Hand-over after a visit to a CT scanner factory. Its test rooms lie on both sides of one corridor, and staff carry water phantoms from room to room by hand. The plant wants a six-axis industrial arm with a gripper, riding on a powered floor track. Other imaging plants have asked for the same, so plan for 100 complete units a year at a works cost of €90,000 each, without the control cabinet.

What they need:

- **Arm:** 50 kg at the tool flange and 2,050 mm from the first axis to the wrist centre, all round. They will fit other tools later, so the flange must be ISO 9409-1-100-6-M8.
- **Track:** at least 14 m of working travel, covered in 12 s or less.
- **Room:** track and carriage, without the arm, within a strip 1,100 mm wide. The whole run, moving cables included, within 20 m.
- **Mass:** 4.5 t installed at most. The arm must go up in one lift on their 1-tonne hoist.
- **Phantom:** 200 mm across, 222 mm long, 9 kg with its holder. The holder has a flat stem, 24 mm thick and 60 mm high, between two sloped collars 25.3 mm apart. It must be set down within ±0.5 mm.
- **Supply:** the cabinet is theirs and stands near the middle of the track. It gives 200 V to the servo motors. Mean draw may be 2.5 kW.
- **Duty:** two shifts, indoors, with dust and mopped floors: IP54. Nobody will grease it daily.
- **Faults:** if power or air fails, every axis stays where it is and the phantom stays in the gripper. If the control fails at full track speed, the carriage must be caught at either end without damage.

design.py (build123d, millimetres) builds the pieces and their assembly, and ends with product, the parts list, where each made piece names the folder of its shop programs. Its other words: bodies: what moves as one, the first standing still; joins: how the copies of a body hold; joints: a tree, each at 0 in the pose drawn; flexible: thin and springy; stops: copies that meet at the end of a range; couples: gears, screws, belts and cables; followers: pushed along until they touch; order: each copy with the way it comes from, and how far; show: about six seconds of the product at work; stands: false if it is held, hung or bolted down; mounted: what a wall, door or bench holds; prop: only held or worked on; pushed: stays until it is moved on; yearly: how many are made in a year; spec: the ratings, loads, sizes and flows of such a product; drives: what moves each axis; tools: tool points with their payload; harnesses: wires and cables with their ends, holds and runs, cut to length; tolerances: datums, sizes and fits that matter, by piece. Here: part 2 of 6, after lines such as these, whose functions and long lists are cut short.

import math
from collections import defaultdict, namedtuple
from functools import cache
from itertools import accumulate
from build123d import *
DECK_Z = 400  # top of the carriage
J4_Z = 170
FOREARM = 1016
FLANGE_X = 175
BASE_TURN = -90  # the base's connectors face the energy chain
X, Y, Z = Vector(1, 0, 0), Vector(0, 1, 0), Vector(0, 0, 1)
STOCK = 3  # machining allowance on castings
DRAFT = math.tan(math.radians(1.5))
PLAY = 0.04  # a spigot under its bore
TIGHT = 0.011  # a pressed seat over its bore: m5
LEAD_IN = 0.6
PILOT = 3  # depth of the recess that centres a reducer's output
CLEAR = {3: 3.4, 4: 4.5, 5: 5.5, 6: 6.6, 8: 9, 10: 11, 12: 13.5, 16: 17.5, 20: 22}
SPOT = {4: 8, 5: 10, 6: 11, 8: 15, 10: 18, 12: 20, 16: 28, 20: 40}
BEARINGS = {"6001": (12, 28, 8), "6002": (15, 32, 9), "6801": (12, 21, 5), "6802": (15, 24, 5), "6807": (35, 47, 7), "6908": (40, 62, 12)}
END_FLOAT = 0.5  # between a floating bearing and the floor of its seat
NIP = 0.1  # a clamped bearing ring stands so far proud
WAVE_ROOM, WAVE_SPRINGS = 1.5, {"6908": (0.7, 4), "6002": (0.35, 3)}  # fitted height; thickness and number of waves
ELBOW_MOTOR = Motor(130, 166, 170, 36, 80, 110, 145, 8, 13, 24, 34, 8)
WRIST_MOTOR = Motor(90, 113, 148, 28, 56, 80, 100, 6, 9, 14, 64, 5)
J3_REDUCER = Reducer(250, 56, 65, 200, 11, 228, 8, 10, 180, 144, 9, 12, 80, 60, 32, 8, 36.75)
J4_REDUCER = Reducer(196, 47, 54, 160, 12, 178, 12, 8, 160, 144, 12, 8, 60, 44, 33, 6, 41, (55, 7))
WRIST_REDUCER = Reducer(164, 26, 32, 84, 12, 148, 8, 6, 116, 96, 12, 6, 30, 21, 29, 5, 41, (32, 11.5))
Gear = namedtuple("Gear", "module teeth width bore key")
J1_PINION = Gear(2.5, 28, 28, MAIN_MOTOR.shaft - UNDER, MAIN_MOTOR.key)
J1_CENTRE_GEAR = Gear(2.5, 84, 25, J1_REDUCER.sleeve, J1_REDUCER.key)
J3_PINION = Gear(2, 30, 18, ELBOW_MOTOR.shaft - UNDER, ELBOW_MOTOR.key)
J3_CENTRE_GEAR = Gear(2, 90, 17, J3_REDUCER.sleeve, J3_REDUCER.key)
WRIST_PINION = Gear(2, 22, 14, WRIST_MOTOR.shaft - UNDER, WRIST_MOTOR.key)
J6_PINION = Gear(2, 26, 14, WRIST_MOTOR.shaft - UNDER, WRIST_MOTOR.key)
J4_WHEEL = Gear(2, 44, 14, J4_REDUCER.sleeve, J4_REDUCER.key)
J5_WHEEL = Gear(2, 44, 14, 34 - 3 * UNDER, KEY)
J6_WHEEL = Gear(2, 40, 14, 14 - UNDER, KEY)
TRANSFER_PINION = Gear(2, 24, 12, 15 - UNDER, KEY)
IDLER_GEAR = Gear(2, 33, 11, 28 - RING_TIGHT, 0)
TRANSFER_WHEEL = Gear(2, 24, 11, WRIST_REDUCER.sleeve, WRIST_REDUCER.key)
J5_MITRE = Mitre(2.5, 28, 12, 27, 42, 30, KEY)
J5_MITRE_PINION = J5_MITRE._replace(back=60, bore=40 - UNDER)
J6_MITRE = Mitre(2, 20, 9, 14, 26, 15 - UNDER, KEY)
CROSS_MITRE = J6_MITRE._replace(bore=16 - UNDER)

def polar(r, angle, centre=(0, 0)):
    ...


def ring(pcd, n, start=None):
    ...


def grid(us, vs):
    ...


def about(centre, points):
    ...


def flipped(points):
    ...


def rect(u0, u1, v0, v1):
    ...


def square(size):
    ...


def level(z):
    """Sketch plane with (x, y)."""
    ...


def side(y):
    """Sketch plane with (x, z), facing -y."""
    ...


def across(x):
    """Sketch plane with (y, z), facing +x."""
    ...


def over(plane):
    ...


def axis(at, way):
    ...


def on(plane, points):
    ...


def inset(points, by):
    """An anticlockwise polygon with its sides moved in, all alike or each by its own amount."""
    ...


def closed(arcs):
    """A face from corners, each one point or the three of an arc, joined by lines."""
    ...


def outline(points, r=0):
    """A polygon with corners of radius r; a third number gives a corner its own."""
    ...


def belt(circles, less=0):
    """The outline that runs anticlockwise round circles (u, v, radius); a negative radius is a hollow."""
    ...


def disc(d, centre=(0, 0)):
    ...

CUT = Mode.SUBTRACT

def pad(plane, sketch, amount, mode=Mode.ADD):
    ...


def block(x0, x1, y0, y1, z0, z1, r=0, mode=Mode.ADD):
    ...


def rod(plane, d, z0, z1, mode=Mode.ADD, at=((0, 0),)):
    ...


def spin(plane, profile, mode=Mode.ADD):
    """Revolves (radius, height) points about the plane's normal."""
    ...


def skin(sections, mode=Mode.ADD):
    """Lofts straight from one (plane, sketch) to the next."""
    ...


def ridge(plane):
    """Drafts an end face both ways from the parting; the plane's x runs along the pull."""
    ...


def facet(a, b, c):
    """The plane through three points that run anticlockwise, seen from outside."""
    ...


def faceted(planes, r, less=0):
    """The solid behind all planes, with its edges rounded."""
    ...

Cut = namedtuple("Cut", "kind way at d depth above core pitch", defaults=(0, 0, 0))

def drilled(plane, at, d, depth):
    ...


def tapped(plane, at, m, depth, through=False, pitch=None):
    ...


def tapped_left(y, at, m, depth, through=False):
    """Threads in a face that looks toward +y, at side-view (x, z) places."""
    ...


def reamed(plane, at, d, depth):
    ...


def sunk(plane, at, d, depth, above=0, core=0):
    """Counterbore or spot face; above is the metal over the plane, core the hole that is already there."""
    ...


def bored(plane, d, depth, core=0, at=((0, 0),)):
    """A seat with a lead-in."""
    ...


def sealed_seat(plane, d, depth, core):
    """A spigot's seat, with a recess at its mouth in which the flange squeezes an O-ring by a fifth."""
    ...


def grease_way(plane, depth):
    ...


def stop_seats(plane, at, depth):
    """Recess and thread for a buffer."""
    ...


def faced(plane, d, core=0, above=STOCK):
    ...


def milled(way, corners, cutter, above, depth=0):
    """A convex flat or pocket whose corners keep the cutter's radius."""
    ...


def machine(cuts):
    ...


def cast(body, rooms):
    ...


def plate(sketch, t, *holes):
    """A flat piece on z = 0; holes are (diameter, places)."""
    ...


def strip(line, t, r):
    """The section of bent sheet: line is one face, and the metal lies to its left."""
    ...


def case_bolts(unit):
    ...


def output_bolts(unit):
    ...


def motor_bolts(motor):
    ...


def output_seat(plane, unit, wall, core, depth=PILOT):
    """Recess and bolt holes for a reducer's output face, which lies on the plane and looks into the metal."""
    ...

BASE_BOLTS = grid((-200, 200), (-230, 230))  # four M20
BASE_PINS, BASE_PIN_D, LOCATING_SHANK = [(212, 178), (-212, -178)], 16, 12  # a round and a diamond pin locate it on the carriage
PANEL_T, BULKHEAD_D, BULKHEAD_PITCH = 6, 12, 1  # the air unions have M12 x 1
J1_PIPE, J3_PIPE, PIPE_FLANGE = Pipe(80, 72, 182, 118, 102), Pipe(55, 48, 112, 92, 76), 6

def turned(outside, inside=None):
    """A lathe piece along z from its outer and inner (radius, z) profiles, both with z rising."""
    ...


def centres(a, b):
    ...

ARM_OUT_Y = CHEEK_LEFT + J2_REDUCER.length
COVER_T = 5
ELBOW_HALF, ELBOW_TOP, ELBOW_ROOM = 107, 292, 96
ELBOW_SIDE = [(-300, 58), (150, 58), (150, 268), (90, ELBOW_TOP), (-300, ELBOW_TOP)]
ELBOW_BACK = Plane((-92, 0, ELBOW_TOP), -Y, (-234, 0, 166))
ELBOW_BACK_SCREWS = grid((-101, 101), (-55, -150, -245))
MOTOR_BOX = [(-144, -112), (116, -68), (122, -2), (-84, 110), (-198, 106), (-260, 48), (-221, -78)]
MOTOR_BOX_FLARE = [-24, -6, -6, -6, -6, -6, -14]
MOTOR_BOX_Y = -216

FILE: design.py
MOTOR_COVER_SCREWS = inset(MOTOR_BOX, 9) + [(-58, -88), (28, -74), (48, 28), (-20, 65)]
J3_SEAT = Plane((0, ARM_OUT_Y - J3_REDUCER.length, 0), -X, Y)
J3_MOTOR = Plane((-centres(J3_PINION, J3_CENTRE_GEAR), 2, 0), X, Y)
J3_WALL = (3, 16)
J3_SEAL = (J3_PIPE.d, 72, 8)
J4_SEAT = Plane((168, 0, J4_Z), Y, X)
WRIST_MOTOR_X, GEAR_ROOM_X = 86, 100
WRIST_MOTORS = {joint: Plane((WRIST_MOTOR_X, *polar(centres(WRIST_PINION, J4_WHEEL), angle, (0, J4_Z))), way, X)
                for joint, angle, way in (("J4", 45, -Z), ("J5", 135, -Y), ("J6", 225, Y))}
SHAFT_SEAT = Plane((GEAR_ROOM_X - 1, 0, J4_Z), Y, X)
ELBOW_PORTS = across(119)
TOOL_SOCKET, AIR_PORT, SOCKET_PITCH = (-150, -36), (-105, -36), 1.5  # the socket has M16 x 1.5
ELBOW_CLAMP = (30, -40)
VALVE_SEAT, VALVE_SCREWS = Plane((15, -40, ELBOW_TOP - 3)), [(-55, 0), (55, 0)]
ELBOW_BOX_SCREWS = grid((-60, 120), (150, 245))
BOX_SEAT_Y = 1 - ELBOW_HALF
ELBOW_NIPPLES = [axis((125, ELBOW_HALF - 10, 215), Y), axis((-142, 46, 0), Y)]
ELBOW_PLUGS = [axis((125, ELBOW_HALF, 125), Y), axis((0, 28, -131), -Z)]  # the old grease of J4 and J3 leaves here
ELBOW_PLUG_CUTS = [cut for at, depth in zip(ELBOW_PLUGS, (50, 36)) for cut in grease_way(at, depth)]
J3_STOP, J3_STOP_Y = polar(210, 30), 132  # one buffer stands in the sector that the lower arm doesn't sweep, and ends both ways
J3_STOP_LUG = [(128, 118, 36), (*J3_STOP, 40)]
ELBOW_SPARE_HOLES = [(-58, 200), (-140, 132), (-190, 92)]
GEAR_GAP = 2.5  # round the gears, to machined walls
PINION_POCKETS = {"J4": WRIST_PINION, "J5": WRIST_PINION, "J6": J6_PINION}


def gear_pocket(gear):
    return gear.module * (gear.teeth + 2) + 2 * GEAR_GAP


ELBOW_CUTS = [
    milled(-Y, on(side(MOTOR_BOX_Y), rect(-285, 145, -135, 135)), 50, STOCK), tapped(side(MOTOR_BOX_Y), MOTOR_COVER_SCREWS, 6, 13),
    milled(-Y, on(J3_MOTOR, square(ELBOW_MOTOR.side + 6)), 50, STOCK), *sealed_seat(over(J3_MOTOR), ELBOW_MOTOR.spigot, 7, 64), tapped(over(J3_MOTOR), motor_bolts(ELBOW_MOTOR), 8, 18, True),
    sunk(side(J3_WALL[0] + 1), [ELBOW_CLAMP], 22, 0, 2), tapped(side(J3_WALL[0] + 1), [ELBOW_CLAMP], 6, 14.5, True),
    milled(-Y, on(side(BOX_SEAT_Y), rect(-110, 185, 119, 305)), 50, 1), tapped(side(BOX_SEAT_Y), ELBOW_BOX_SCREWS, 6, 10, True),
    faced(J3_SEAT, J3_REDUCER.d + 8, 180), bored(J3_SEAT, J3_REDUCER.spigot, J3_REDUCER.step + 1, 186), tapped(J3_SEAT, case_bolts(J3_REDUCER), 10, 22),
    sunk(axis((0, J3_WALL[1] - 1, 0), Y), [(0, 0)], gear_pocket(J3_CENTRE_GEAR), 0, 23, 56), bored(axis((0, J3_WALL[1] - 1, 0), Y), J3_SEAL[1], J3_SEAL[2], 56),
    *(c for at in ELBOW_NIPPLES for c in (sunk(at, [(0, 0)], 18, 0, 10), tapped(at, [(0, 0)], 8, 11, True), drilled(at, [(0, 0)], 5, 26))),
    faced(J4_SEAT, J4_REDUCER.d + 8, 140, STOCK + 1), bored(J4_SEAT, J4_REDUCER.spigot, J4_REDUCER.step + 1, 146), tapped(J4_SEAT, case_bolts(J4_REDUCER), 8, 14),
    milled(ELBOW_BACK.z_dir, on(ELBOW_BACK, rect(-135, 135, -310, 30)), 50, STOCK + 3), tapped(ELBOW_BACK, ELBOW_BACK_SCREWS, 5, 12),
    *(c for seat in WRIST_MOTORS.values() for c in (milled(-X, on(seat, square(WRIST_MOTOR.side + 6)), 50, STOCK),
      *sealed_seat(over(seat), WRIST_MOTOR.spigot, 6, 44), tapped(over(seat), motor_bolts(WRIST_MOTOR), 6, 14.5, True))),
    *(sunk(over(WRIST_MOTORS[joint]), [(0, 0)], gear_pocket(gear), WRIST_MOTOR.reach + 2, 0, 44) for joint, gear in PINION_POCKETS.items()),
    sunk(over(J3_MOTOR), [(0, 0)], gear_pocket(J3_PINION) + 2, ELBOW_MOTOR.reach + GEAR_GAP, 0, 60),
    faced(axis((J3_STOP[0], J3_STOP_Y, J3_STOP[1]), Y), 60), *stop_seats(over(side(J3_STOP_Y)), flipped([J3_STOP]), 27.5), tapped_left(ELBOW_HALF, ELBOW_SPARE_HOLES, 6, 6),
    sunk(SHAFT_SEAT, [(0, 0)], gear_pocket(J6_WHEEL), 0, STOCK), sunk(SHAFT_SEAT, [(0, 0)], 17, BEARINGS["6801"][2] + 2), bored(SHAFT_SEAT, *BEARINGS["6801"][1:], 17),
    sunk(ELBOW_PORTS, [TOOL_SOCKET, AIR_PORT], 26, 0, 8), tapped(ELBOW_PORTS, [TOOL_SOCKET], 16, 15, True, SOCKET_PITCH), tapped(ELBOW_PORTS, [AIR_PORT], BULKHEAD_D, 16, True, BULKHEAD_PITCH),
    milled(Z, on(VALVE_SEAT, rect(-90, 90, -35, 64)), 50, 8), tapped(VALVE_SEAT, VALVE_SCREWS, 5, 10, True)]


def j3_stop_lug():
    with BuildPart() as p:
        skin([(side(y), belt(J3_STOP_LUG, y * DRAFT)) for y in (0, ELBOW_HALF - 1)])
    return p.part


@cache
def elbow_housing_body():
    with BuildPart() as top:
        skin([(side(y), outline(inset(ELBOW_SIDE, less), 14)) for y, less in
              ((-ELBOW_HALF, [4, 10, 20, 20, 4]), (20 - ELBOW_HALF, 2.3), (0, 0), (ELBOW_HALF - 20, 2.3), (ELBOW_HALF, [4, 10, 20, 20, 4]))])
        ridge(ELBOW_BACK.offset(STOCK + 1))
        spin(J3_SEAT, [(0, -4), (130, -4), (133, 70), (0, 70)], CUT)  # room for the J3 reducer
    with BuildPart() as lug:
        add(j3_stop_lug())
        spin(axis((J3_STOP[0], 0, J3_STOP[1]), Y), [(0, ELBOW_HALF - 4), (36, ELBOW_HALF - 4), (26, J3_STOP_Y + STOCK), (0, J3_STOP_Y + STOCK)])
        rod(J4_SEAT, J4_REDUCER.d + 10, STOCK, 80, CUT)
        block(J4_SEAT.origin.X + STOCK, 250, 0, 62, 60, 160, mode=CUT)
    with BuildPart() as p:
        add(top.part)
        wide = inset(MOTOR_BOX, MOTOR_BOX_FLARE)
        skin([(side(MOTOR_BOX_Y - STOCK), outline(MOTOR_BOX, 14)), (side(0), outline(wide, 18)), (side(18), outline(inset(wide, 9), 14))])
        spin(axis((0, 0, 0), Y), [(0, -70), (96, -70), (132, 0), (128, J3_SEAT.origin.Y + STOCK), (0, J3_SEAT.origin.Y + STOCK)])
        spin(J3_MOTOR, [(0, 0), (56, 0), (46, 46, 8), (0, 46)])  # over the J3 pinion
        spin(J4_SEAT, [(0, -75), (90, -70), (104, -45), (100, STOCK + 2), (0, STOCK + 2)])
        ridge(J4_SEAT.offset(STOCK + 1))
        add(lug.part)
        skin([(side(12), outline(rect(-174, -160, 14, 68), 3)), (side(84), outline(rect(-172, -162, 56, 68), 3))])  # a web under the motors' room
    return p.part


@cache
def elbow_housing_room():
    with BuildPart() as motors:
        pad(across(WRIST_MOTOR_X - STOCK), outline(rect(-ELBOW_ROOM, ELBOW_ROOM, 72, ELBOW_TOP - 13), 22), -380)
        split(bisect_by=ELBOW_BACK.offset(STOCK + 2), keep=Keep.BOTTOM)
        rod(side(J3_WALL[0]), 286, -120, 0, CUT)
        skin([(side(MOTOR_BOX_Y + 20), outline(inset(MOTOR_BOX, 9), 12)), (side(J3_WALL[0]), outline(inset(inset(MOTOR_BOX, MOTOR_BOX_FLARE), 12), 12))])
        pad(side(MOTOR_BOX_Y - STOCK), outline(inset(MOTOR_BOX, 17), 12), -30)
        pad(side(J3_WALL[0]), outline(rect(-85, -6, 45, 105), 6), J3_WALL[0] + ELBOW_ROOM - 0.5)
        pad(J3_MOTOR.offset(-STOCK), outline(square(ELBOW_MOTOR.side + 2), 24), 10, CUT)
    with BuildPart() as p:
        add(motors.part)
        spin(axis((0, 0, 0), Y), [(0, 0), (31, 0), (31, J3_WALL[1] + 2), (96, J3_WALL[1] + 2, 1), (97, J3_SEAT.origin.Y + STOCK), (0, J3_SEAT.origin.Y + STOCK)])
        rod(J3_MOTOR, 65, -10, ELBOW_MOTOR.reach + GEAR_GAP)
        spin(J4_SEAT, [(0, GEAR_ROOM_X - J4_SEAT.origin.X), (75, GEAR_ROOM_X - J4_SEAT.origin.X, 6), (77, STOCK + 2), (0, STOCK + 2)])
        for seat in WRIST_MOTORS.values():
            spin(seat, [(0, -10), (24, -10), (24, 63, 2), (0, 63)])
    return p.part


def make_elbow_housing():
    with BuildPart() as p:
        cast(elbow_housing_body(), [elbow_housing_room()])
        machine(ELBOW_CUTS + ELBOW_PLUG_CUTS)
    return p.part


def make_elbow_cover():
    with BuildPart() as p:
        plate(outline(MOTOR_BOX, 14), COVER_T, (CLEAR[6], MOTOR_COVER_SCREWS))
    return p.part


# The hood over the wrist motors' plugs stands on z = 0; its section is (y, z).
ELBOW_HOOD = [(0, 0), (-31, 44), (-104, 58), (-250, 26), (-284, 14), (-286, 0)]
ELBOW_HOOD_WALL, ELBOW_HOOD_FOOT = 4, 6
ELBOW_HOOD_NICHES = [(x + math.copysign(3, x), y) for x, y in ELBOW_BACK_SCREWS]
ELBOW_HOOD_CUTS = [sunk(level(ELBOW_HOOD_FOOT), ELBOW_HOOD_NICHES, 16, 0, 50), drilled(level(ELBOW_HOOD_FOOT), ELBOW_BACK_SCREWS, CLEAR[5], ELBOW_HOOD_FOOT)]


def elbow_hood_shape(wall=0):
    roof = [facet((0, *a), (0, *b), (1, *b)) for a, b in zip(ELBOW_HOOD, ELBOW_HOOD[1:])]
    flanks = [axis((way * ELBOW_HALF, 0, 0), (way, 0, DRAFT)) for way in (-1, 1)]
    bevels = [axis(face.origin + X * way * (ELBOW_HALF - 18), face.z_dir + X * way) for face in roof[:3] for way in (-1, 1)]
    with BuildPart() as p:
        add(faceted(roof + flanks + bevels + [over(level(-30))], 10 - wall, wall))
        split(bisect_by=Plane.XY)
        if wall:
            rod(Plane.XY, 23, 0, 70, CUT, ELBOW_HOOD_NICHES)
    return p.part


def make_elbow_hood():
    with BuildPart() as p:
        cast(elbow_hood_shape(), [elbow_hood_shape(ELBOW_HOOD_WALL)])
        machine(ELBOW_HOOD_CUTS)
    return p.part


# ================================================================ forearm and wrist
J4_OUT = Plane((J4_SEAT.origin.X + J4_REDUCER.length, 0, 0), Y, X)
ROOT_END, ROOT_R = 286, 87
NECK_X, NECK_WALL, NECK_PILOT, NECK_FLAT = 850, 14, 8, 37
# The wrist's eight screws lie in pairs on four flats behind the forearm's front flange.
NECK_BOLTS = [polar(47, 45 + 90 * k + way * 12) for k in range(4) for way in (-1, 1)]
STEADY_X = 791  # rear face of the bearing that carries the long shafts' front ends
HOLDER_SEAT, HOLDER_SCREWS = level(66), grid((350, 400), (0,))
HOLDER_CUTS = [tapped(HOLDER_SEAT, HOLDER_SCREWS, 6, 9)]
FOREARM_CUTS = [
    faced(over(J4_OUT).offset(PILOT), 190, 80), bored(over(J4_OUT).offset(PILOT), J4_REDUCER.out_d, PILOT, 90),
    drilled(over(J4_OUT), output_bolts(J4_REDUCER), CLEAR[8], ROOT_END - J4_OUT.origin.X),
    Cut("back", -X, [Vector(ROOT_END + 8, 0, 0)], 2 * ROOT_R + 2, 0, 8, 129),
    faced(across(NECK_X), 124, 44), bored(across(NECK_X), BEARINGS["6908"][1], NECK_PILOT + END_FLOAT, 48), drilled(across(NECK_X), NECK_BOLTS, CLEAR[8], NECK_WALL + STOCK),
    sunk(across(STEADY_X + 11), [(0, 0)], 52, 0, STOCK, 38), bored(across(STEADY_X + 11), BEARINGS["6807"][1], 19, 38),
    Cut("bite", X, on(across(NECK_X - NECK_WALL - 8), ring(2 * NECK_FLAT + 81, 4)), 80, 0, 8)]


@cache
def forearm_body():
    start, flange = J4_OUT.origin.X - PILOT - STOCK, NECK_X - NECK_WALL - STOCK
    flat = [(680, 64), (760, NECK_FLAT, 120), (flange - 1, NECK_FLAT, 2), (flange + 0.5, 64)]
    seat = rect(HOLDER_SCREWS[0][0] - 16, HOLDER_SCREWS[1][0] + 16, -10, 10)
    with BuildPart() as p:
        spin(Plane.YZ, [(0, start - 1), (ROOT_R, start - 1), (ROOT_R - 1, ROOT_END + 2), (64, ROOT_END + 6, 2), (62, 330), (60, 705, 200), (50, 790, 100),
                        (50, 814, 10), (56, 828, 6), (56, NECK_X + STOCK + 1), (0, NECK_X + STOCK + 1)])
        for y, z in ring(2, 4):
            pad(Plane((0, 0, 0), X, (0, y, z)).offset(-60), outline(flat), 120, CUT)
        skin([(HOLDER_SEAT.offset(-10), outline(inset(seat, -2), 8)), (HOLDER_SEAT, outline(seat, 6))])
        ridge(Plane((start, 0, 0), Z, -X))
        ridge(Plane((NECK_X + STOCK, 0, 0), Z, X))
    return p.part


@cache
def forearm_room():
    start, end = J4_OUT.origin.X - PILOT - STOCK - 2, NECK_X + STOCK + 2
    with BuildPart() as p:
        spin(Plane.YZ, [(0, start), (60, start), (59, 270, 20), (52, 300, 20), (51, 684, 100), (27, 756, 60), (27, STEADY_X - 12, 4),
                        (20.5, STEADY_X - 5), (20.5, STEADY_X + 14), (26, STEADY_X + 14), (26, end), (0, end)])
    return p.part


def make_forearm():
    with BuildPart() as p:
        cast(forearm_body(), [forearm_room()])
        machine(FOREARM_CUTS + HOLDER_CUTS)
    return p.part


DRUM_R, DRUM_RIGHT, DRUM_BORE, NECK_R = 87, -100, 136, 50
NECK_END = over(across(NECK_X - FOREARM))
NECK_BEARINGS_X = (-150, -90)  # their rear faces
NECK_SLEEVE_D, NECK_SLEEVE_TIGHT = 66, 0.08  # the fit alone bears the thrust of both mitre pairs
J5_SEAT = Plane((0, 56, 0), X, Y)
CAP_SEAT, CAP_T, CAP_SCREWS = side(DRUM_RIGHT), 15, ring(153, 6)
WRIST_DRAIN = axis((-125, -46, 0), -Y)  # shows grease that has passed the front bearing
WRIST_PLUGS = [axis((0, -40, way * DRUM_R), Z * way) for way in (-1, 1)]  # grease in and out
WRIST_PLUG_CUTS = [tapped(at, [(0, 0)], 8, 14, True) for at in WRIST_PLUGS]
WRIST_BODY_CUTS = [
    faced(CAP_SEAT, 190, 110), *sealed_seat(CAP_SEAT, DRUM_BORE, 6, 124), tapped(CAP_SEAT, CAP_SCREWS, 5, 12),
    sunk(WRIST_DRAIN, [(0, 0)], 18, 0, 6), *grease_way(WRIST_DRAIN, 26),
    faced(J5_SEAT, 190, 60), bored(J5_SEAT, WRIST_REDUCER.spigot, 16, 72), tapped(J5_SEAT, case_bolts(WRIST_REDUCER), 6, 14),
    faced(NECK_END, 126, 44, STOCK + 1), tapped(NECK_END, NECK_BOLTS, 8, 18),
    bored(NECK_END, NECK_SLEEVE_D, NECK_BEARINGS_X[0] - NECK_END.origin.X, 52),
    bored(over(across(NECK_BEARINGS_X[0])), BEARINGS["6908"][1], NECK_BEARINGS_X[1] + BEARINGS["6908"][2] + WAVE_ROOM - NECK_BEARINGS_X[0], 52)]


@cache
def wrist_body_body():
    end, left = NECK_END.origin.X - STOCK, J5_SEAT.origin.Y + STOCK
    with BuildPart() as p:
        spin(Plane((0, 0, 0), X, Y), [(0, DRUM_RIGHT - STOCK), (DRUM_R - 2, DRUM_RIGHT - STOCK), (DRUM_R + 0.7, 0), (DRUM_R - 1, left), (0, left)])
        spin(Plane.YZ, [(0, end - 1), (56, end - 1), (56, -147, 4), (NECK_R, -141, 4), (NECK_R, -40), (0, -40)])
        ridge(over(across(end)))
    return p.part


@cache
def wrist_body_room():
    left = J5_SEAT.origin.Y
    with BuildPart() as p:
        spin(Plane((0, 0, 0), X, Y), [(0, DRUM_RIGHT - STOCK), (65, DRUM_RIGHT - STOCK), (65, -82, 4), (74, -72, 4), (74, 24, 4), (64, left - 15, 6), (39, left - 15), (39, left + STOCK), (0, left + STOCK)])
        rod(Plane.YZ, 55, NECK_END.origin.X - 2 - STOCK, 0)
    return p.part


def make_wrist_body():
    with BuildPart() as p:
        cast(wrist_body_body(), [wrist_body_room()])
        machine(WRIST_BODY_CUTS + WRIST_PLUG_CUTS)
    return p.part


CAP_PROFILE = ([((DRUM_BORE - PLAY) / 2 - LEAD_IN, -5), ((DRUM_BORE - PLAY) / 2, LEAD_IN - 5), ((DRUM_BORE - PLAY) / 2, 0), (DRUM_R, 0), (DRUM_R, CAP_T - 5), (DRUM_R - 5, CAP_T)], None)
# The cap's bearing locates the cross shaft both ways: a retainer clamps its outer ring, and a screw and washer its inner one
RETAINER_D, RETAINER_BORE, RETAINER_T, RETAINER_SCREWS = 68, 27, 3, ring(56, 4)
WRIST_CAP_CUTS = [bored(over(level(-5)), BEARINGS["6002"][1], BEARINGS["6002"][2] - NIP), sunk(over(level(-5)), [(0, 0)], 26, BEARINGS["6002"][2] + 6), tapped(over(level(-5)), RETAINER_SCREWS, 4, 9),
                  sunk(level(CAP_T), CAP_SCREWS, SPOT[5], 5), drilled(level(CAP_T - 5), CAP_SCREWS, CLEAR[5], CAP_T - 5)]


def make_wrist_cap():
    with BuildPart() as p:
        turned(*CAP_PROFILE)
        machine(WRIST_CAP_CUTS)
    return p.part


def make_bearing_retainer():
    with BuildPart() as p:
        plate(disc(RETAINER_D), RETAINER_T, (RETAINER_BORE, [(0, 0)]), (CLEAR[4], RETAINER_SCREWS))
    return p.part


J5_OUT = J5_SEAT.offset(WRIST_REDUCER.length)
TILT_OUTER, TILT_WALL, TILT_FACE = 148, 11, 114
TILT_END = -WRIST_REDUCER.spigot / 2 - 10  # the beam covers the J6 plate's bore, with a land for the gasket
IDLER_Y = centres(TRANSFER_WHEEL, IDLER_GEAR)
SIDE_SHAFT_Y = IDLER_Y + centres(IDLER_GEAR, TRANSFER_PINION)
J6_SEAT = Plane((130, 0, 0), Y, X)
TRANSFER_X = J6_SEAT.origin.X - WRIST_REDUCER.reach  # rear face of the three transfer gears
SIDE_BEARINGS_X = (62, TILT_FACE)  # a wave spring lies under the first; the second sits in the J6 plate, whose shoulder takes the thrust
PLATE_DOWELS = [(62, -42), (113, 38)]
EGG = [(0, 0, 70), (66, 0, 44)]
EGG_T = 4
EGG_SCREWS = [polar(63, a) for a in (85, 148, 212, 275)] + grid((82,), (-30, 30))
J6_PLATE_SCREWS = grid((-31, 31, 94), (-40, 40)) + grid((134,), (-33, 33))
TILT_PLUGS = [axis((-72, 126, 0), -X), axis((104, TILT_END, 0), -Y)]  # J6's grease goes in at the mitre gears and out behind the reducer
TILT_PLUG_CUTS = [cut for at in TILT_PLUGS for cut in grease_way(at, 28)]
TILT_CUTS = [
    milled(Y, on(side(TILT_OUTER), rect(-95, 145, -95, 95)), 50, STOCK), tapped_left(TILT_OUTER, EGG_SCREWS, 5, 10),
    faced(over(J5_OUT).offset(PILOT), 172, 40), *output_seat(J5_OUT, WRIST_REDUCER, TILT_WALL, 50),
    milled(X, on(across(TILT_FACE), rect(-70, 175, -80, 80)), 50, 6), tapped(across(TILT_FACE), J6_PLATE_SCREWS, 6, 12.5), reamed(across(TILT_FACE), PLATE_DOWELS, 6, 10),
    sunk(across(TILT_FACE), [(0, 0), (SIDE_SHAFT_Y, 0)], 56, TILT_FACE - TRANSFER_X + 2), sunk(across(TILT_FACE), [(IDLER_Y, 0)], 72, TILT_FACE - TRANSFER_X + 2),
    drilled(across(TRANSFER_X - 2), [(SIDE_SHAFT_Y, 0)], 25, 46), bored(across(TRANSFER_X - 2), BEARINGS["6002"][1], TRANSFER_X - 2 - SIDE_BEARINGS_X[0] + WAVE_ROOM, 25, [(SIDE_SHAFT_Y, 0)]),
    drilled(across(TRANSFER_X - 2), grid((SIDE_SHAFT_Y,), (-23, 23)), 8, 54)]  # grease passes the bearing here


@cache
def tilt_housing_body():
    top, inner, front = TILT_OUTER + STOCK, J5_OUT.origin.Y - PILOT - STOCK, TILT_FACE + 6
    cheek = [(0, 0, 72), (front - 11, -45, 10), (front - 11, 45, 10)]
    beam = [(90, -36), (99, -48), (front - 4, -48), (front - 4, 48), (99, 48), (90, 36)]
    with BuildPart() as p:
        skin([(side(top), belt(cheek)), (side(inner), belt(cheek, 2))])
        skin([(side(top), outline(inset(beam, [-3, -4, -4, -4, -3, -3]), 3)), (side(TILT_END), outline(inset(beam, [1, 0, 0, 0, 1, 1]), 3))])
    return p.part


@cache
def tilt_housing_room():
    with BuildPart() as p:
        spin(J5_OUT, [(0, -PILOT - STOCK), (30, -PILOT - STOCK), (31, TILT_WALL + STOCK), (55, TILT_WALL + STOCK, 2), (57, TILT_OUTER + STOCK - J5_OUT.origin.Y), (0, TILT_OUTER + STOCK - J5_OUT.origin.Y)])
    return p.part


def make_tilt_housing():
    with BuildPart() as p:
        cast(tilt_housing_body(), [tilt_housing_room()])
        machine(TILT_CUTS + TILT_PLUG_CUTS)
    return p.part


def make_tilt_cover():
    with BuildPart() as p:
        plate(belt(EGG), EGG_T, (CLEAR[5], EGG_SCREWS))
    return p.part


# The J6 plate closes the transfer gears and carries the last reducer; x runs to the side shaft.
J6_PLATE_T = J6_SEAT.origin.X - TILT_FACE
J6_PLATE = [(0, 0, 84), (TILT_OUTER - 12, -38, 12), (TILT_OUTER - 12, 38, 12)]
TORQUE_PIN, TORQUE_PIN_DEPTH = (138, 0), 11  # its hole is blind: the transfer pinion runs behind it
IDLER_PIN_HOLE = 11.97  # reamed under size, so that the 12 mm pin stays tight when the plate is warm
DOWEL_LINE = (Vector(PLATE_DOWELS[1]) - Vector(PLATE_DOWELS[0])).normalized()  # the second dowel sits in a slot along it
J6_PLATE_CUTS = [
    reamed(level(J6_PLATE_T), [TORQUE_PIN], 8, TORQUE_PIN_DEPTH), reamed(level(J6_PLATE_T), PLATE_DOWELS[:1], 6, J6_PLATE_T),
    Cut("slot", -Z, [Vector(PLATE_DOWELS[1]) + DOWEL_LINE * way for way in (-1.5, 1.5)], 6, 10.5, 0.1),
    bored(over(Plane.XY), *BEARINGS["6002"][1:], at=[(SIDE_SHAFT_Y, 0)]), sunk(over(Plane.XY), [(SIDE_SHAFT_Y, 0)], 26, BEARINGS["6002"][2] + 2),
    bored(level(J6_PLATE_T), WRIST_REDUCER.spigot, J6_PLATE_T + 0.5), tapped(level(J6_PLATE_T), case_bolts(WRIST_REDUCER), 6, J6_PLATE_T, True),
    reamed(level(J6_PLATE_T), [(IDLER_Y, 0)], IDLER_PIN_HOLE, J6_PLATE_T), sunk(level(J6_PLATE_T), J6_PLATE_SCREWS, SPOT[6], 6.5), drilled(level(J6_PLATE_T - 6.5), J6_PLATE_SCREWS, CLEAR[6], J6_PLATE_T - 6.5),
    *(milled(-Z, on(level(7.5), rect(-95, 110, *span)), 20, 7.5) for span in ((60, 100), (-100, -60)))]  # clears the neck at full tilt


def make_j6_plate():
    with BuildPart() as p:
        plate(belt(J6_PLATE), J6_PLATE_T)
        machine(J6_PLATE_CUTS)
    return p.part


# ISO 9409-1-100-6-M8: the face is z = 0.
FLANGE_D, FLANGE_RECESS, FLANGE_BOLTS, FLANGE_PIN = 125, 63, ring(100, 6), [(50, 0)]
FLANGE_T = FLANGE_X - J6_SEAT.origin.X - WRIST_REDUCER.length
FLANGE_PROFILE = ([(FLANGE_D / 2 - LEAD_IN, -FLANGE_T - PILOT), (FLANGE_D / 2, LEAD_IN - FLANGE_T - PILOT), (FLANGE_D / 2, -LEAD_IN), (FLANGE_D / 2 - LEAD_IN, 0)],
                  [(WRIST_REDUCER.out_d / 2 + LEAD_IN, -FLANGE_T - PILOT), (WRIST_REDUCER.out_d / 2, LEAD_IN - FLANGE_T - PILOT), (WRIST_REDUCER.out_d / 2, -FLANGE_T),
                   (FLANGE_RECESS / 2, -FLANGE_T), (FLANGE_RECESS / 2, -LEAD_IN), (FLANGE_RECESS / 2 + LEAD_IN, 0)])
TOOL_FLANGE_CUTS = [tapped(Plane.XY, FLANGE_BOLTS, 8, FLANGE_T, True), reamed(Plane.XY, FLANGE_PIN, 8, FLANGE_T),
                    sunk(Plane.XY, output_bolts(WRIST_REDUCER), SPOT[6], 7), drilled(level(-7), output_bolts(WRIST_REDUCER), CLEAR[6], FLANGE_T - 7)]


def make_tool_flange():
    with BuildPart() as p:
        turned(*FLANGE_PROFILE)
        machine(TOOL_FLANGE_CUTS)
    return p.part


# ================================================================ track; its pieces run along y
MODULE, MODULES = 1760, 10
TRACK_START = -1860
TRACK_END = TRACK_START + MODULES * MODULE
STATIONS = (-640, 0, 640)  # feet and cross members, from a module's middle
BEAM_X, BEAM_Z, BEAM_W, BEAM_H, BEAM_WALL, BEAM_R = 235, 190, 120, 200, 6, 12
CROSS_W, CROSS_H, CROSS_WALL, CROSS_R, CROSS_LENGTH = 100, 50, 6, 12, 540
BED_W, BED_T, BED_Z, DATUM_H = 130, 22, 312, 3
RAIL_X, RAIL_W, RAIL_H = 225, 34, 29  # size 35 profile rail
RAIL_HOLE_PITCH, RACK_HOLE_PITCH = 80, 220
RACK_X, RACK_W, RACK_PITCH = 283, 29, 10
RACK_LINE = RACK_X + 14  # pitch line
RACK_BACK = RACK_LINE + RACK_PITCH / math.pi - RACK_W
FLAG_Y, FLAG_SCREWS = 220, grid((-20, 20), (-BED_T / 2,))  # on the left bed's edge


def spaced(length, pitch, x=0):
    """Holes along a bar, half a pitch from its ends, so that the pitch runs on over a joint."""
    return grid((x,), range((pitch - length) // 2, length // 2, pitch))


COVER_X, COVER_SCREWS = 181, (-600, 600)
FISH_HOLES = grid((-60, 60), (-50, 50))
BEAM_CUTS = [drilled(across(BEAM_W / 2), [(math.copysign(MODULE / 2, u) - u, v) for u, v in FISH_HOLES], CLEAR[12], BEAM_WALL)]
# Rail and rack lie in two milled seats, and are pushed against the land between them.
BED_SEATS = [(RAIL_X - RAIL_W / 2 - 2, RAIL_X + RAIL_W / 2), (RACK_BACK, RACK_BACK + RACK_W + 3)]
BED_CUTS = [*(milled(Z, on(Plane.XY, rect(a - BEAM_X, b - BEAM_X, -MODULE / 2 - 24, MODULE / 2 + 24)), 20, DATUM_H) for a, b in BED_SEATS),
            tapped(Plane.XY, spaced(MODULE, RAIL_HOLE_PITCH, RAIL_X - BEAM_X) + spaced(MODULE, RACK_HOLE_PITCH, RACK_X - BEAM_X), 8, BED_T, True),
            tapped(level(DATUM_H), grid((COVER_X - BEAM_X,), COVER_SCREWS), 6, 12)]
END_BOLTS = (-35, 35)
BED_END_CUTS = [tapped(side(-MODULE / 2), grid(END_BOLTS, (-BED_T / 2,)), 12, 26), tapped_left(MODULE / 2, grid(END_BOLTS, (-BED_T / 2,)), 12, 26),
                tapped(across(BED_W / 2), about((-FLAG_Y, 0), FLAG_SCREWS), 10, 18)]
TROUGH_SCREW_X = (-60, 60)
CROSS_CUTS = [tapped(level(CROSS_H / 2), grid(TROUGH_SCREW_X, (0,)), 6, CROSS_WALL, True)]


def box_tube(plane, w, h, wall, r, length):
    pad(plane.offset(-length / 2), outline(rect(-w / 2, w / 2, -h / 2, h / 2), r), length)
    pad(plane.offset(-length / 2), outline(inset(rect(-w / 2, w / 2, -h / 2, h / 2), wall), r - wall), length, CUT)


def make_track_beam():
    with BuildPart() as p:
        box_tube(Plane.XZ, BEAM_W, BEAM_H, BEAM_WALL, BEAM_R, MODULE)
        machine(BEAM_CUTS)
    return p.part


def make_cross_member():
    with BuildPart() as p:
        box_tube(Plane.YZ, CROSS_W, CROSS_H, CROSS_WALL, CROSS_R, CROSS_LENGTH)
        machine(CROSS_CUTS)
    return p.part


def make_rail_bed():
    with BuildPart() as p:
        block(-BED_W / 2, BED_W / 2, -MODULE / 2, MODULE / 2, -BED_T, DATUM_H)
        machine(BED_CUTS + BED_END_CUTS)
    return p.part


# A foot is a U of plate, whose gussets are welded to the beam's side.
FOOT_Z, FOOT_T, FOOT_R, FOOT_HALF, FOOT_STUD = 72, 10, 12, 75, 128
FOOT_SIDE = [(0, 0), (165, 0), (165, 50), (88, 145), (0, 145)]
FOOT_LINE = [(-FOOT_HALF, FOOT_SIDE[-1][1]), (-FOOT_HALF, 0), (FOOT_HALF, 0), (FOOT_HALF, FOOT_SIDE[-1][1])]
ANCHOR_R, ANCHOR_NOTCH = 37, 30  # drill, floor anchor and socket pass the foot through a notch over the pad's hole


def make_track_foot():
    with BuildPart() as p:
        pad(Plane.YZ, strip(FOOT_LINE, FOOT_T, FOOT_R), FOOT_SIDE[1][0])
        pad(side(FOOT_HALF), outline(FOOT_SIDE), 2 * FOOT_HALF, Mode.INTERSECT)
        rod(Plane.XY, CLEAR[20], 0, FOOT_T, CUT, [(FOOT_STUD, 0)])
        rod(Plane.XY, ANCHOR_NOTCH, 0, FOOT_T, CUT, [(FOOT_STUD + ANCHOR_R, 0)])
    return p.part


FISH_T = 12


def make_fishplate():
    with BuildPart() as p:
        plate(outline(rect(-95, 95, -80, 80), 8), FISH_T, (CLEAR[12], FISH_HOLES))
    return p.part


NUT_STRIP_CUTS = [tapped(level(FISH_T), [(0, v) for _, v in FISH_HOLES[:2]], 12, FISH_T, True)]


def make_nut_strip():
    with BuildPart() as p:  # tacked inside a beam's end for the fishplate's screws
        plate(outline(rect(-18, 18, -70, 70), 4), FISH_T)
        machine(NUT_STRIP_CUTS)
    return p.part


SHEET_T, SHEET_R = 2, 2
COVER_RISE = 17
COVER_LINE = [(-192, 0), (-153, 0), (-153, COVER_RISE - SHEET_T), (153, COVER_RISE - SHEET_T), (153, 0), (192, 0)]
TROUGH_HALF, TROUGH_H = 135, 150
TROUGH_LINE = [(-TROUGH_HALF, TROUGH_H), (-TROUGH_HALF, 0), (TROUGH_HALF, 0), (TROUGH_HALF, TROUGH_H)]
# The chain's upper run glides between lipped bars on the covers, goes down a ramp, and then glides on its own lower run in the trough
GUIDE_X = TROUGH_HALF - SHEET_T
GLIDE_T, GLIDE_H, GLIDE_GRIP, GLIDE_HOLE = 3.5, 24, 8, 6.4
GLIDE_SCREWS = grid((GUIDE_X + 8,), STATIONS)
RAMP_T, RAMP_FOOT, RAMP_SCREWS = 20, 70, grid(STATIONS, (90,))  # a ledge on each wall, whose slope aims at the start of the lower run
RAMP_ENDS = (BED_Z + DATUM_H + COVER_RISE + GLIDE_T - BEAM_Z + BEAM_H / 2, 95)
RAMP_CUTS = [drilled(level(RAMP_T), RAMP_SCREWS, CLEAR[6], RAMP_T)]
ANCHOR_SCREWS = grid((-85, 85), (-560, -520))


def make_track_cover():
    with BuildPart() as p:
        pad(side(MODULE / 2 - 0.5), strip(COVER_LINE, SHEET_T, SHEET_R), MODULE - 1)
        rod(Plane.XY, 8, 0, SHEET_T, CUT, grid((-COVER_X, COVER_X), COVER_SCREWS))
        rod(level(COVER_RISE), GLIDE_HOLE, -SHEET_T, 0, CUT, mirrored(GLIDE_SCREWS))
    return p.part

def make_chain_trough():
    with BuildPart() as p:  # the chain's lower run lies in it
        pad(side(MODULE / 2 - 0.5), strip(TROUGH_LINE, SHEET_T, SHEET_R), MODULE - 1)
        rod(Plane.XY, 8, 0, SHEET_T, CUT, grid(TROUGH_SCREW_X, STATIONS))
        rod(Plane.XY, CLEAR[6], 0, SHEET_T, CUT, ANCHOR_SCREWS)
        rod(Plane.YZ, CLEAR[6], -TROUGH_HALF, TROUGH_HALF, CUT, RAMP_SCREWS)
    return p.part


def make_chain_ramp():
    end, (high, low) = MODULE / 2 - 0.5, RAMP_ENDS
    with BuildPart() as p:
        plate(outline([(-end, RAMP_FOOT), (end, RAMP_FOOT), (end, low, 10), (100 - end, high, 800), (-end, high, 3)]), RAMP_T)
        machine(RAMP_CUTS)
    return p.part


END_T, BUFFER_X, BUFFER_Z = 25, 235, 380
END_HOLES = [(x, BED_Z - BED_T / 2) for x in END_BOLTS]
END_STOP_CUTS = [drilled(level(END_T), END_HOLES, CLEAR[12] + 0.5, END_T)]
# Two shock absorbers at each end stop the 950 kg from 1.5 m/s, 1,070 J, with 7 kN each, or 14 kN while the drive still pushes
ABSORBER_D, ABSORBER_PITCH, ABSORBER_BODY, ABSORBER_LENGTH, LOCK_RING_T = 64, 2, 191, 326, 10


def make_end_stop():
    with BuildPart() as p:
        plate(outline(rect(-65, 65, 95, 435), 10), END_T, (ABSORBER_D + 1, [(0, BUFFER_Z)]))
        machine(END_STOP_CUTS)
    return p.part


FLAG_T, FLAG_TOP = 10, 40
FLAG_CUTS = [drilled(level(FLAG_T), FLAG_SCREWS, CLEAR[10], FLAG_T)]


def make_limit_flag():
    with BuildPart() as p:  # the carriage's limit switch sees it from 75 mm before the absorbers to the end of their stroke
        plate(outline(rect(-35, 160, -BED_T, FLAG_TOP), 4), FLAG_T)
        machine(FLAG_CUTS)
    return p.part


# ================================================================ carriage; its top is z = 0
DECK_T, DECK_HALF, DECK_NEAR, DECK_FAR = 40, 300, -720, 420
TRACK_PINION = Gear(RACK_PITCH / math.pi, 30, 28, 40, 12)
DRIVE_AT, DRIVE_Z, DRIVE_RATIO = (RACK_LINE + TRACK_PINION.module * TRACK_PINION.teeth / 2, -520), 146, 10
DECK = [(-DECK_HALF, DECK_NEAR), (DECK_HALF, DECK_NEAR), (DECK_HALF, -625), (435, -605), (435, -435), (DECK_HALF, -340), (DECK_HALF, DECK_FAR), (-DECK_HALF, DECK_FAR)]
BLOCKS, BLOCK_SCREWS, BLOCK_H = grid((-RAIL_X, RAIL_X), (-360, 330)), square(50), 48
GEARBOX_SCREWS = square(140)
APRON_T, APRON_SCREWS = 10, grid((-280, -100, 100, 280), (-DECK_T / 2,))
BUFFER_SCREWS = grid((-BUFFER_X, BUFFER_X), (BUFFER_Z - DECK_Z,))
TOW_SCREWS = grid((-125, 125), (345, 395))
DECK_CLAMPS, HOSE_CLIPS = [(-290, 290), (-290, -80)], [(-120, -420), (20, -630)]
FELT_PINION = TRACK_PINION._replace(teeth=18, bore=12, key=0)
FELT_AT, BLOCK_PORT = (RACK_LINE + FELT_PINION.module * FELT_PINION.teeth / 2, -400), (0, -48)
OIL_WAYS = about(BLOCK_PORT, BLOCKS)  # down to the top port in each block's end cap
OIL_CLIPS = [(-200, -655)] + grid((-274, 274), (-280, 70))
DATUM_PINS = [(RAIL_X + 39, y + v) for _, y in BLOCKS[2:] for v in (-25, 25)]  # the right blocks' reference sides lie against them
MESH_SETTING = 0.75  # the gearbox slides this far either way, to set the pinion's backlash
MANIFOLD_AT, MANIFOLD_SCREWS = (235, -685), [(-48, 0), (48, 0)]
CARRIAGE_CUTS = [
    tapped(Plane.XY, [(v, u) for u, v in BASE_BOLTS], 20, DECK_T, True), bored(Plane.XY, 110 + 2 * MESH_SETTING, DECK_T + 0.5, 100, [DRIVE_AT]), tapped(Plane.XY, about(DRIVE_AT, GEARBOX_SCREWS), 12, 24),
    sunk(Plane.XY, [p for c in BLOCKS for p in about(c, BLOCK_SCREWS)], SPOT[8], 10), drilled(level(-10), [p for c in BLOCKS for p in about(c, BLOCK_SCREWS)], CLEAR[8], DECK_T - 10),
    tapped(Plane.XY, TOW_SCREWS, 8, 16), tapped(Plane.XY, DECK_CLAMPS + HOSE_CLIPS + OIL_CLIPS + about(MANIFOLD_AT, MANIFOLD_SCREWS), 6, 14),
    reamed(Plane.XY, DATUM_PINS, 8, DECK_T), reamed(Plane.XY.rotated((0, 0, BASE_TURN)), BASE_PINS, LOCATING_SHANK, DECK_T), tapped(Plane.XY, [FELT_AT], 10, DECK_T, True)]
DECK_DRAINS = grid((-110, 110), (140,))  # under the base
OIL_WAY_CUTS = [drilled(Plane.XY, OIL_WAYS + DECK_DRAINS, 6, DECK_T)]
OIL_FITTING_CUTS = [tapped(Plane.XY, OIL_WAYS, 8, 10, pitch=1)]
GUARD_X, GUARD_Z, GUARD_DEPTH, GUARD_HALF, GUARD_HOLE = DECK[3][0], -106, 130, 70, 7.5
GUARD_SCREWS = grid((-40, 40), (-DECK_T / 2 - GUARD_Z,))
GUARD_LINE = [(-GUARD_DEPTH, 0), (0, 0), (0, 100)]
GUARD_ENDS = [(-GUARD_HALF, 64), (-GUARD_HALF, 0), (GUARD_HALF, 0), (GUARD_HALF, 64)]
SWITCH_Y, SWITCH_SCREWS = 138, grid((-10, 10), (-DECK_T / 2,))
CARRIAGE_END_CUTS = [tapped(side(DECK_NEAR), APRON_SCREWS + BUFFER_SCREWS, 10, 20), tapped_left(DECK_FAR, BUFFER_SCREWS, 10, 20),
                     tapped(across(GUARD_X), about((DRIVE_AT[1], GUARD_Z), GUARD_SCREWS), 6, 16), tapped(over(across(-DECK_HALF)), flipped(about((SWITCH_Y, 0), SWITCH_SCREWS)), 5, 12)]


def make_carriage():
    with BuildPart() as p:
        pad(Plane.XY, outline(DECK, 10), -DECK_T)
        machine(CARRIAGE_CUTS + CARRIAGE_END_CUTS + OIL_WAY_CUTS + OIL_FITTING_CUTS)
    return p.part


def make_pinion_guard():
    corner = BOX_T + BOX_R + BOX_GAP
    with BuildPart() as p:
        pad(side(GUARD_HALF - corner), strip(GUARD_LINE, BOX_T, BOX_R), 2 * (GUARD_HALF - corner))
        pad(across(-GUARD_DEPTH), strip(GUARD_ENDS, BOX_T, BOX_R), GUARD_DEPTH - corner)
        rod(Plane.YZ, GUARD_HOLE, -BOX_T, 0, CUT, GUARD_SCREWS)
    return p.part


SETTER_T, SETTER_Z = 10, 8
SETTER_HOLES = about((0, GUARD_Z), GUARD_SCREWS)
SETTER_CUTS = [drilled(level(SETTER_T), SETTER_HOLES, CLEAR[6], SETTER_T), tapped(level(SETTER_T), [(0, SETTER_Z)], 8, SETTER_T, True)]


def make_mesh_setter():
    with BuildPart() as p:  # its screw pushes the loosened gearbox toward the rack
        plate(outline(rect(-52, 52, 2 - DECK_T, SETTER_Z + 12), 5), SETTER_T)
        machine(SETTER_CUTS)
    return p.part


def make_apron():
    half = DECK_HALF - 3
    notches = mirrored([(-GUIDE_X - 21, -54), (-GUIDE_X - 21, -DECK_T), (5 - GUIDE_X, -DECK_T), (5 - GUIDE_X, -54)])  # for the glide bars' lips
    with BuildPart() as p:
        plate(outline([(-half, -82), (-262, -82), (-262, -54), *notches, (half, -54), (half, 0), (-half, 0)], 4), APRON_T, (CLEAR[10], APRON_SCREWS + BUFFER_SCREWS))
    return p.part


TOW_T = 8
CHAIN_W, CHAIN_H, CHAIN_R, CHAIN_PITCH = 260, 64, 122, 91
CHAIN_START, CHAIN_BEND, CHAIN_END = 720, 8320, 7230
CHAIN_SCREWS = grid((-121, 121), (CHAIN_START + 20, CHAIN_START + 60))
# The chain's lines lie side by side, each between dividers, and each is tied to a bar of its own at both ends. Their diameters, from -x on
CHAIN_LINES = {"track power": 15, "track coder": 6.5, "limit": 5.3, "pump": 4.7, "regulator": 6,
               "reader data": 4.7, "J3 coder": 7.6, "J4 coder": 7.6, "J3 power": 13, "wrist power": 12.7, "J5 coder": 7.6, "J6 coder": 7.6, "tool": 6.1,
               "J1 coder": 7.6, "J1 power": 15, "J2 power": 15, "J2 coder": 7.6, "air": 6, "earth": 4.8}
LANE_GAP, DIVIDER_T = 3, 1.5
LANE_EDGES = list(accumulate((d + LANE_GAP for d in CHAIN_LINES.values()), initial=-(sum(CHAIN_LINES.values()) + LANE_GAP * len(CHAIN_LINES)) / 2))
LANES = {name: (a + b) / 2 for name, a, b in zip(CHAIN_LINES, LANE_EDGES, LANE_EDGES[1:])}
COMB_T, COMB_H, COMB_TIE, COMB_SLOT, COMB_SCREWS = 3, 21, -50, (4, 14), grid(TROUGH_SCREW_X, (0,))
COMB_LINE = [(-66, COMB_H - COMB_T), (-19, COMB_H - COMB_T), (-19, 0), (12, 0)]
COMB_Y = CHAIN_START - 70
TOW_CUTS = [tapped(level(TOW_T), about((0, COMB_Y), COMB_SCREWS), 6, TOW_T, True)]


def comb_slots():
    w, length = COMB_SLOT
    return [outline(about((x, COMB_TIE), rect(-w / 2, w / 2, -length / 2, length / 2)), 1.5) for x in LANE_EDGES]


def make_chain_comb():
    with BuildPart() as p:
        pad(across(LANE_EDGES[0]), strip(COMB_LINE, COMB_T, COMB_T), 2 * LANE_EDGES[-1])
        extrude(comb_slots(), amount=COMB_H, dir=Z, mode=CUT)
        rod(Plane.XY, CLEAR[6], 0, COMB_T, CUT, COMB_SCREWS)
    return p.part


def make_tow_plate():
    with BuildPart() as p:  # pulls the chain
        plate(outline(rect(-145, 145, 325, CHAIN_START + 80), 12), TOW_T, (CLEAR[8], TOW_SCREWS + CHAIN_SCREWS))
        pad(Plane.XY, outline(rect(-105, 105, 300, COMB_Y - 14), 15), TOW_T, CUT)
        machine(TOW_CUTS)
    return p.part


# The service plate stands on the gearbox's near face, with the air regulator and the oil pump.
SERVICE_Y, SERVICE_T, BRACKET_T = DRIVE_AT[1] - 75, 8, 5
SERVICE = [(385, 50), (500, 50), (500, 290), (385, 290), (385, 200), (235, 200), (235, 110), (385, 110)]
SERVICE_SCREWS = grid((DRIVE_AT[0] + 22,), (130, 180))
PUMP_AT, PUMP_SCREWS = (452, 150), [(-35, -85), (35, -85)]
REGULATOR_AT, REGULATOR_SCREWS = (298, 165), [(-34, 22), (34, 22)]
SERVICE_CUTS = [tapped(level(SERVICE_T), about(PUMP_AT, PUMP_SCREWS) + about(REGULATOR_AT, REGULATOR_SCREWS), 6, SERVICE_T, True)]


def make_service_plate():
    with BuildPart() as p:
        plate(outline(SERVICE, 6), SERVICE_T, (CLEAR[8], SERVICE_SCREWS))
        machine(SERVICE_CUTS)
    return p.part


# ================================================================ gears and shafts
BACKLASH, MITRE_BACKLASH, SPLINE_PLAY = 0.04, 0.02, 0.02
KEY_PLAY = 0.3  # over a key's back


def flank(module, teeth, backlash, higher=0, steps=2):
    """(radius, half the tooth's angle) at the root, and in even steps from the foot to the tip of a 20 degree involute."""
    pitch, pressure = module * teeth / 2, math.radians(20)
    base, root, tip = pitch * math.cos(pressure), pitch - 1.25 * module, pitch + module + higher

    def half(r):
        a = math.acos(min(base / r, 1))
        return math.degrees((math.pi * module / 2 - backlash) / (2 * pitch) + math.tan(pressure) - pressure - math.tan(a) + a)

    foot = max(base, root)
    return [(r, half(r)) for r in (root, *(foot + (tip - foot) * k / steps for k in range(steps + 1)))]


def teeth_outline(gear, backlash=BACKLASH, higher=0):
    root, *curve = flank(gear.module, gear.teeth, backlash, higher)
    arcs = []
    for k in range(gear.teeth):
        a = 360 * k / gear.teeth
        arcs += [(polar(root[0], a - root[1]),), [polar(r, a - h) for r, h in curve], [polar(r, a + h) for r, h in curve[::-1]], (polar(root[0], a + root[1]),)]
    return closed(arcs)


def key_top(d, key):
    return d / 2 + min(key / 2 - 0.5, 3)


def keyed_bore(d, key, z0, z1):
    rod(Plane.XY, d, z0, z1, CUT)
    if key:
        block(0, key_top(d, key) + KEY_PLAY, -key / 2, key / 2, z0, z1, mode=CUT)


def fitted_key(d, key, z0, z1):
    block(d / 2 - 2, key_top(d, key), -key / 2, key / 2, z0, z1)


def spur_gear(gear, backlash=BACKLASH):
    r, w = gear.bore / 2, gear.width
    pad(Plane.XY, teeth_outline(gear, backlash), w)
    spin(Plane.XY, [(0, 0), (r + LEAD_IN, 0), (r, LEAD_IN), (r, w - LEAD_IN), (r + LEAD_IN, w), (0, w)], CUT)
    if gear.key:
        block(0, key_top(gear.bore, gear.key) + KEY_PLAY, -gear.key / 2, gear.key / 2, 0, w, mode=CUT)


def make_j1_pinion():
    with BuildPart() as p:
        spur_gear(J1_PINION)
    return p.part


def make_j1_centre_gear():
    with BuildPart() as p:
        spur_gear(J1_CENTRE_GEAR)
    return p.part


def make_j3_pinion():
    with BuildPart() as p:
        spur_gear(J3_PINION)
    return p.part


def make_j3_centre_gear():
    with BuildPart() as p:
        spur_gear(J3_CENTRE_GEAR)
    return p.part


def make_wrist_pinion():
    with BuildPart() as p:
        spur_gear(WRIST_PINION)
    return p.part


def make_j6_pinion():
    with BuildPart() as p:
        spur_gear(J6_PINION)
    return p.part


def make_j4_wheel():
    with BuildPart() as p:
        spur_gear(J4_WHEEL)
    return p.part


def make_j5_wheel():
    with BuildPart() as p:
        spur_gear(J5_WHEEL)
    return p.part


def make_j6_wheel():
    with BuildPart() as p:
        spur_gear(J6_WHEEL)
    return p.part


def make_transfer_pinion():
    with BuildPart() as p:
        spur_gear(TRANSFER_PINION)
    return p.part


def make_idler_gear():
    with BuildPart() as p:
        spur_gear(IDLER_GEAR)
    return p.part


def make_transfer_wheel():
    with BuildPart() as p:
        spur_gear(TRANSFER_WHEEL)
    return p.part


def mitre_gear(g):
    """Straight teeth on a 45 degree cone, with the form of the spur gear on its back cone."""
    cone, s = g.module * g.teeth / math.sqrt(2), math.sqrt(0.5)
    small, m = 1 - g.face / cone, g.module

    def at(scale, up):
        return scale * (cone + up) * s, scale * (cone - up) * s

    heel = min(g.back, g.front + 6 * m)  # a hub begins here
    hub = [(2 * cone * s - heel, z) for z in sorted({heel, g.back})]
    spin(Plane.XY, [(0, g.front), (2 * small * cone * s - g.front, g.front), at(small, m), at(1, m), *hub, (0, g.back)])
    half_pitch = 180 * s / g.teeth
    rim = [polar(r, half_pitch - h) for r, h in flank(m, g.teeth / s, MITRE_BACKLASH, steps=4)]
    rim = [rim[:1], rim[1:4], rim[3:], [(rim[-1][0] + 1, rim[-1][1] + 0.4)]]
    gap = rim + [flipped(arc[::-1]) for arc in rim[::-1]]
    ends = [closed([[(at(f, u - cone)[0], f * v, at(f, u - cone)[1]) for u, v in arc] for arc in gap]) for f in (small - 0.1, 1.05)]
    cutter = Solid.make_loft([face.outer_wire() for face in ends], True)
    add([cutter.rotate(Axis.Z, 360 * (k + 0.5) / g.teeth) for k in range(g.teeth)], mode=CUT)
    keyed_bore(g.bore, g.key, 0, g.back)


def make_j5_mitre_gear():
    with BuildPart() as p:
        mitre_gear(J5_MITRE)
    return p.part


def make_j5_mitre_pinion():
    with BuildPart() as p:
        mitre_gear(J5_MITRE_PINION)
    return p.part


def make_j6_mitre_gear():
    with BuildPart() as p:
        mitre_gear(J6_MITRE)
    return p.part


def make_cross_mitre_gear():
    with BuildPart() as p:
        mitre_gear(CROSS_MITRE)
    return p.part


def stepped(start, *steps):
    """The outer profile of a shaft from its (diameter, end) steps, with a lead-in at both ends; a third number is the length of a cone that leads to the step."""
    points = []
    for d, end, *cone in steps:
        points += [(d / 2, start + sum(cone)), (d / 2, end)]
        start = end
    (r0, z0), (r1, z1) = points[0], points[-1]
    return [(r0 - LEAD_IN, z0), (r0, z0 + LEAD_IN), *points[1:-1], (r1, z1 - LEAD_IN), (r1 - LEAD_IN, z1)]


# The two long shafts have the forearm's x as their z, and the two stubs the wrist's.
# The stubs carry the mitre gears and are located in the wrist; the long shafts slide in the stubs' splined muffs, and take no thrust.
J6_WHEEL_X, J5_WHEEL_X, J4_WHEEL_X = 103, 119, J4_SEAT.origin.X - J4_REDUCER.reach
SEATS = SEAT_12, SEAT_14, SEAT_15, SEAT_16, SEAT_34, SEAT_35, SEAT_40 = [d + TIGHT for d in (12, 14, 15, 16, 34, 35, 40)]
REAR_PILOT_X, TUBE_BEARING_X = 147, 167  # the thin 6802 and 6807 sit well ahead of the shrunk wheels, where these don't close their seats
PILOT_D, PILOT_W = BEARINGS["6802"][1:]
MITRE_BEARING_D, MITRE_BEARING_W = BEARINGS["6002"][1:]
STEADY_W, NECK_BEARING_W = BEARINGS["6807"][2], BEARINGS["6908"][2]
TUBE_D, TUBE_BORE, J6_BAR, STUB_D = 38, 22, 18, 46
J4_SEAL = (42, *J4_REDUCER.recess)  # keeps the elbow's grease out of the forearm
# Its lip clears the tube on the way in, and climbs a 14 degree cone onto a hardened, plunge-ground sleeve.
SEAL_SLEEVE_X, SEAL_SLEEVE_W, SEAL_SLEEVE_SEAT = 208, 22, 37
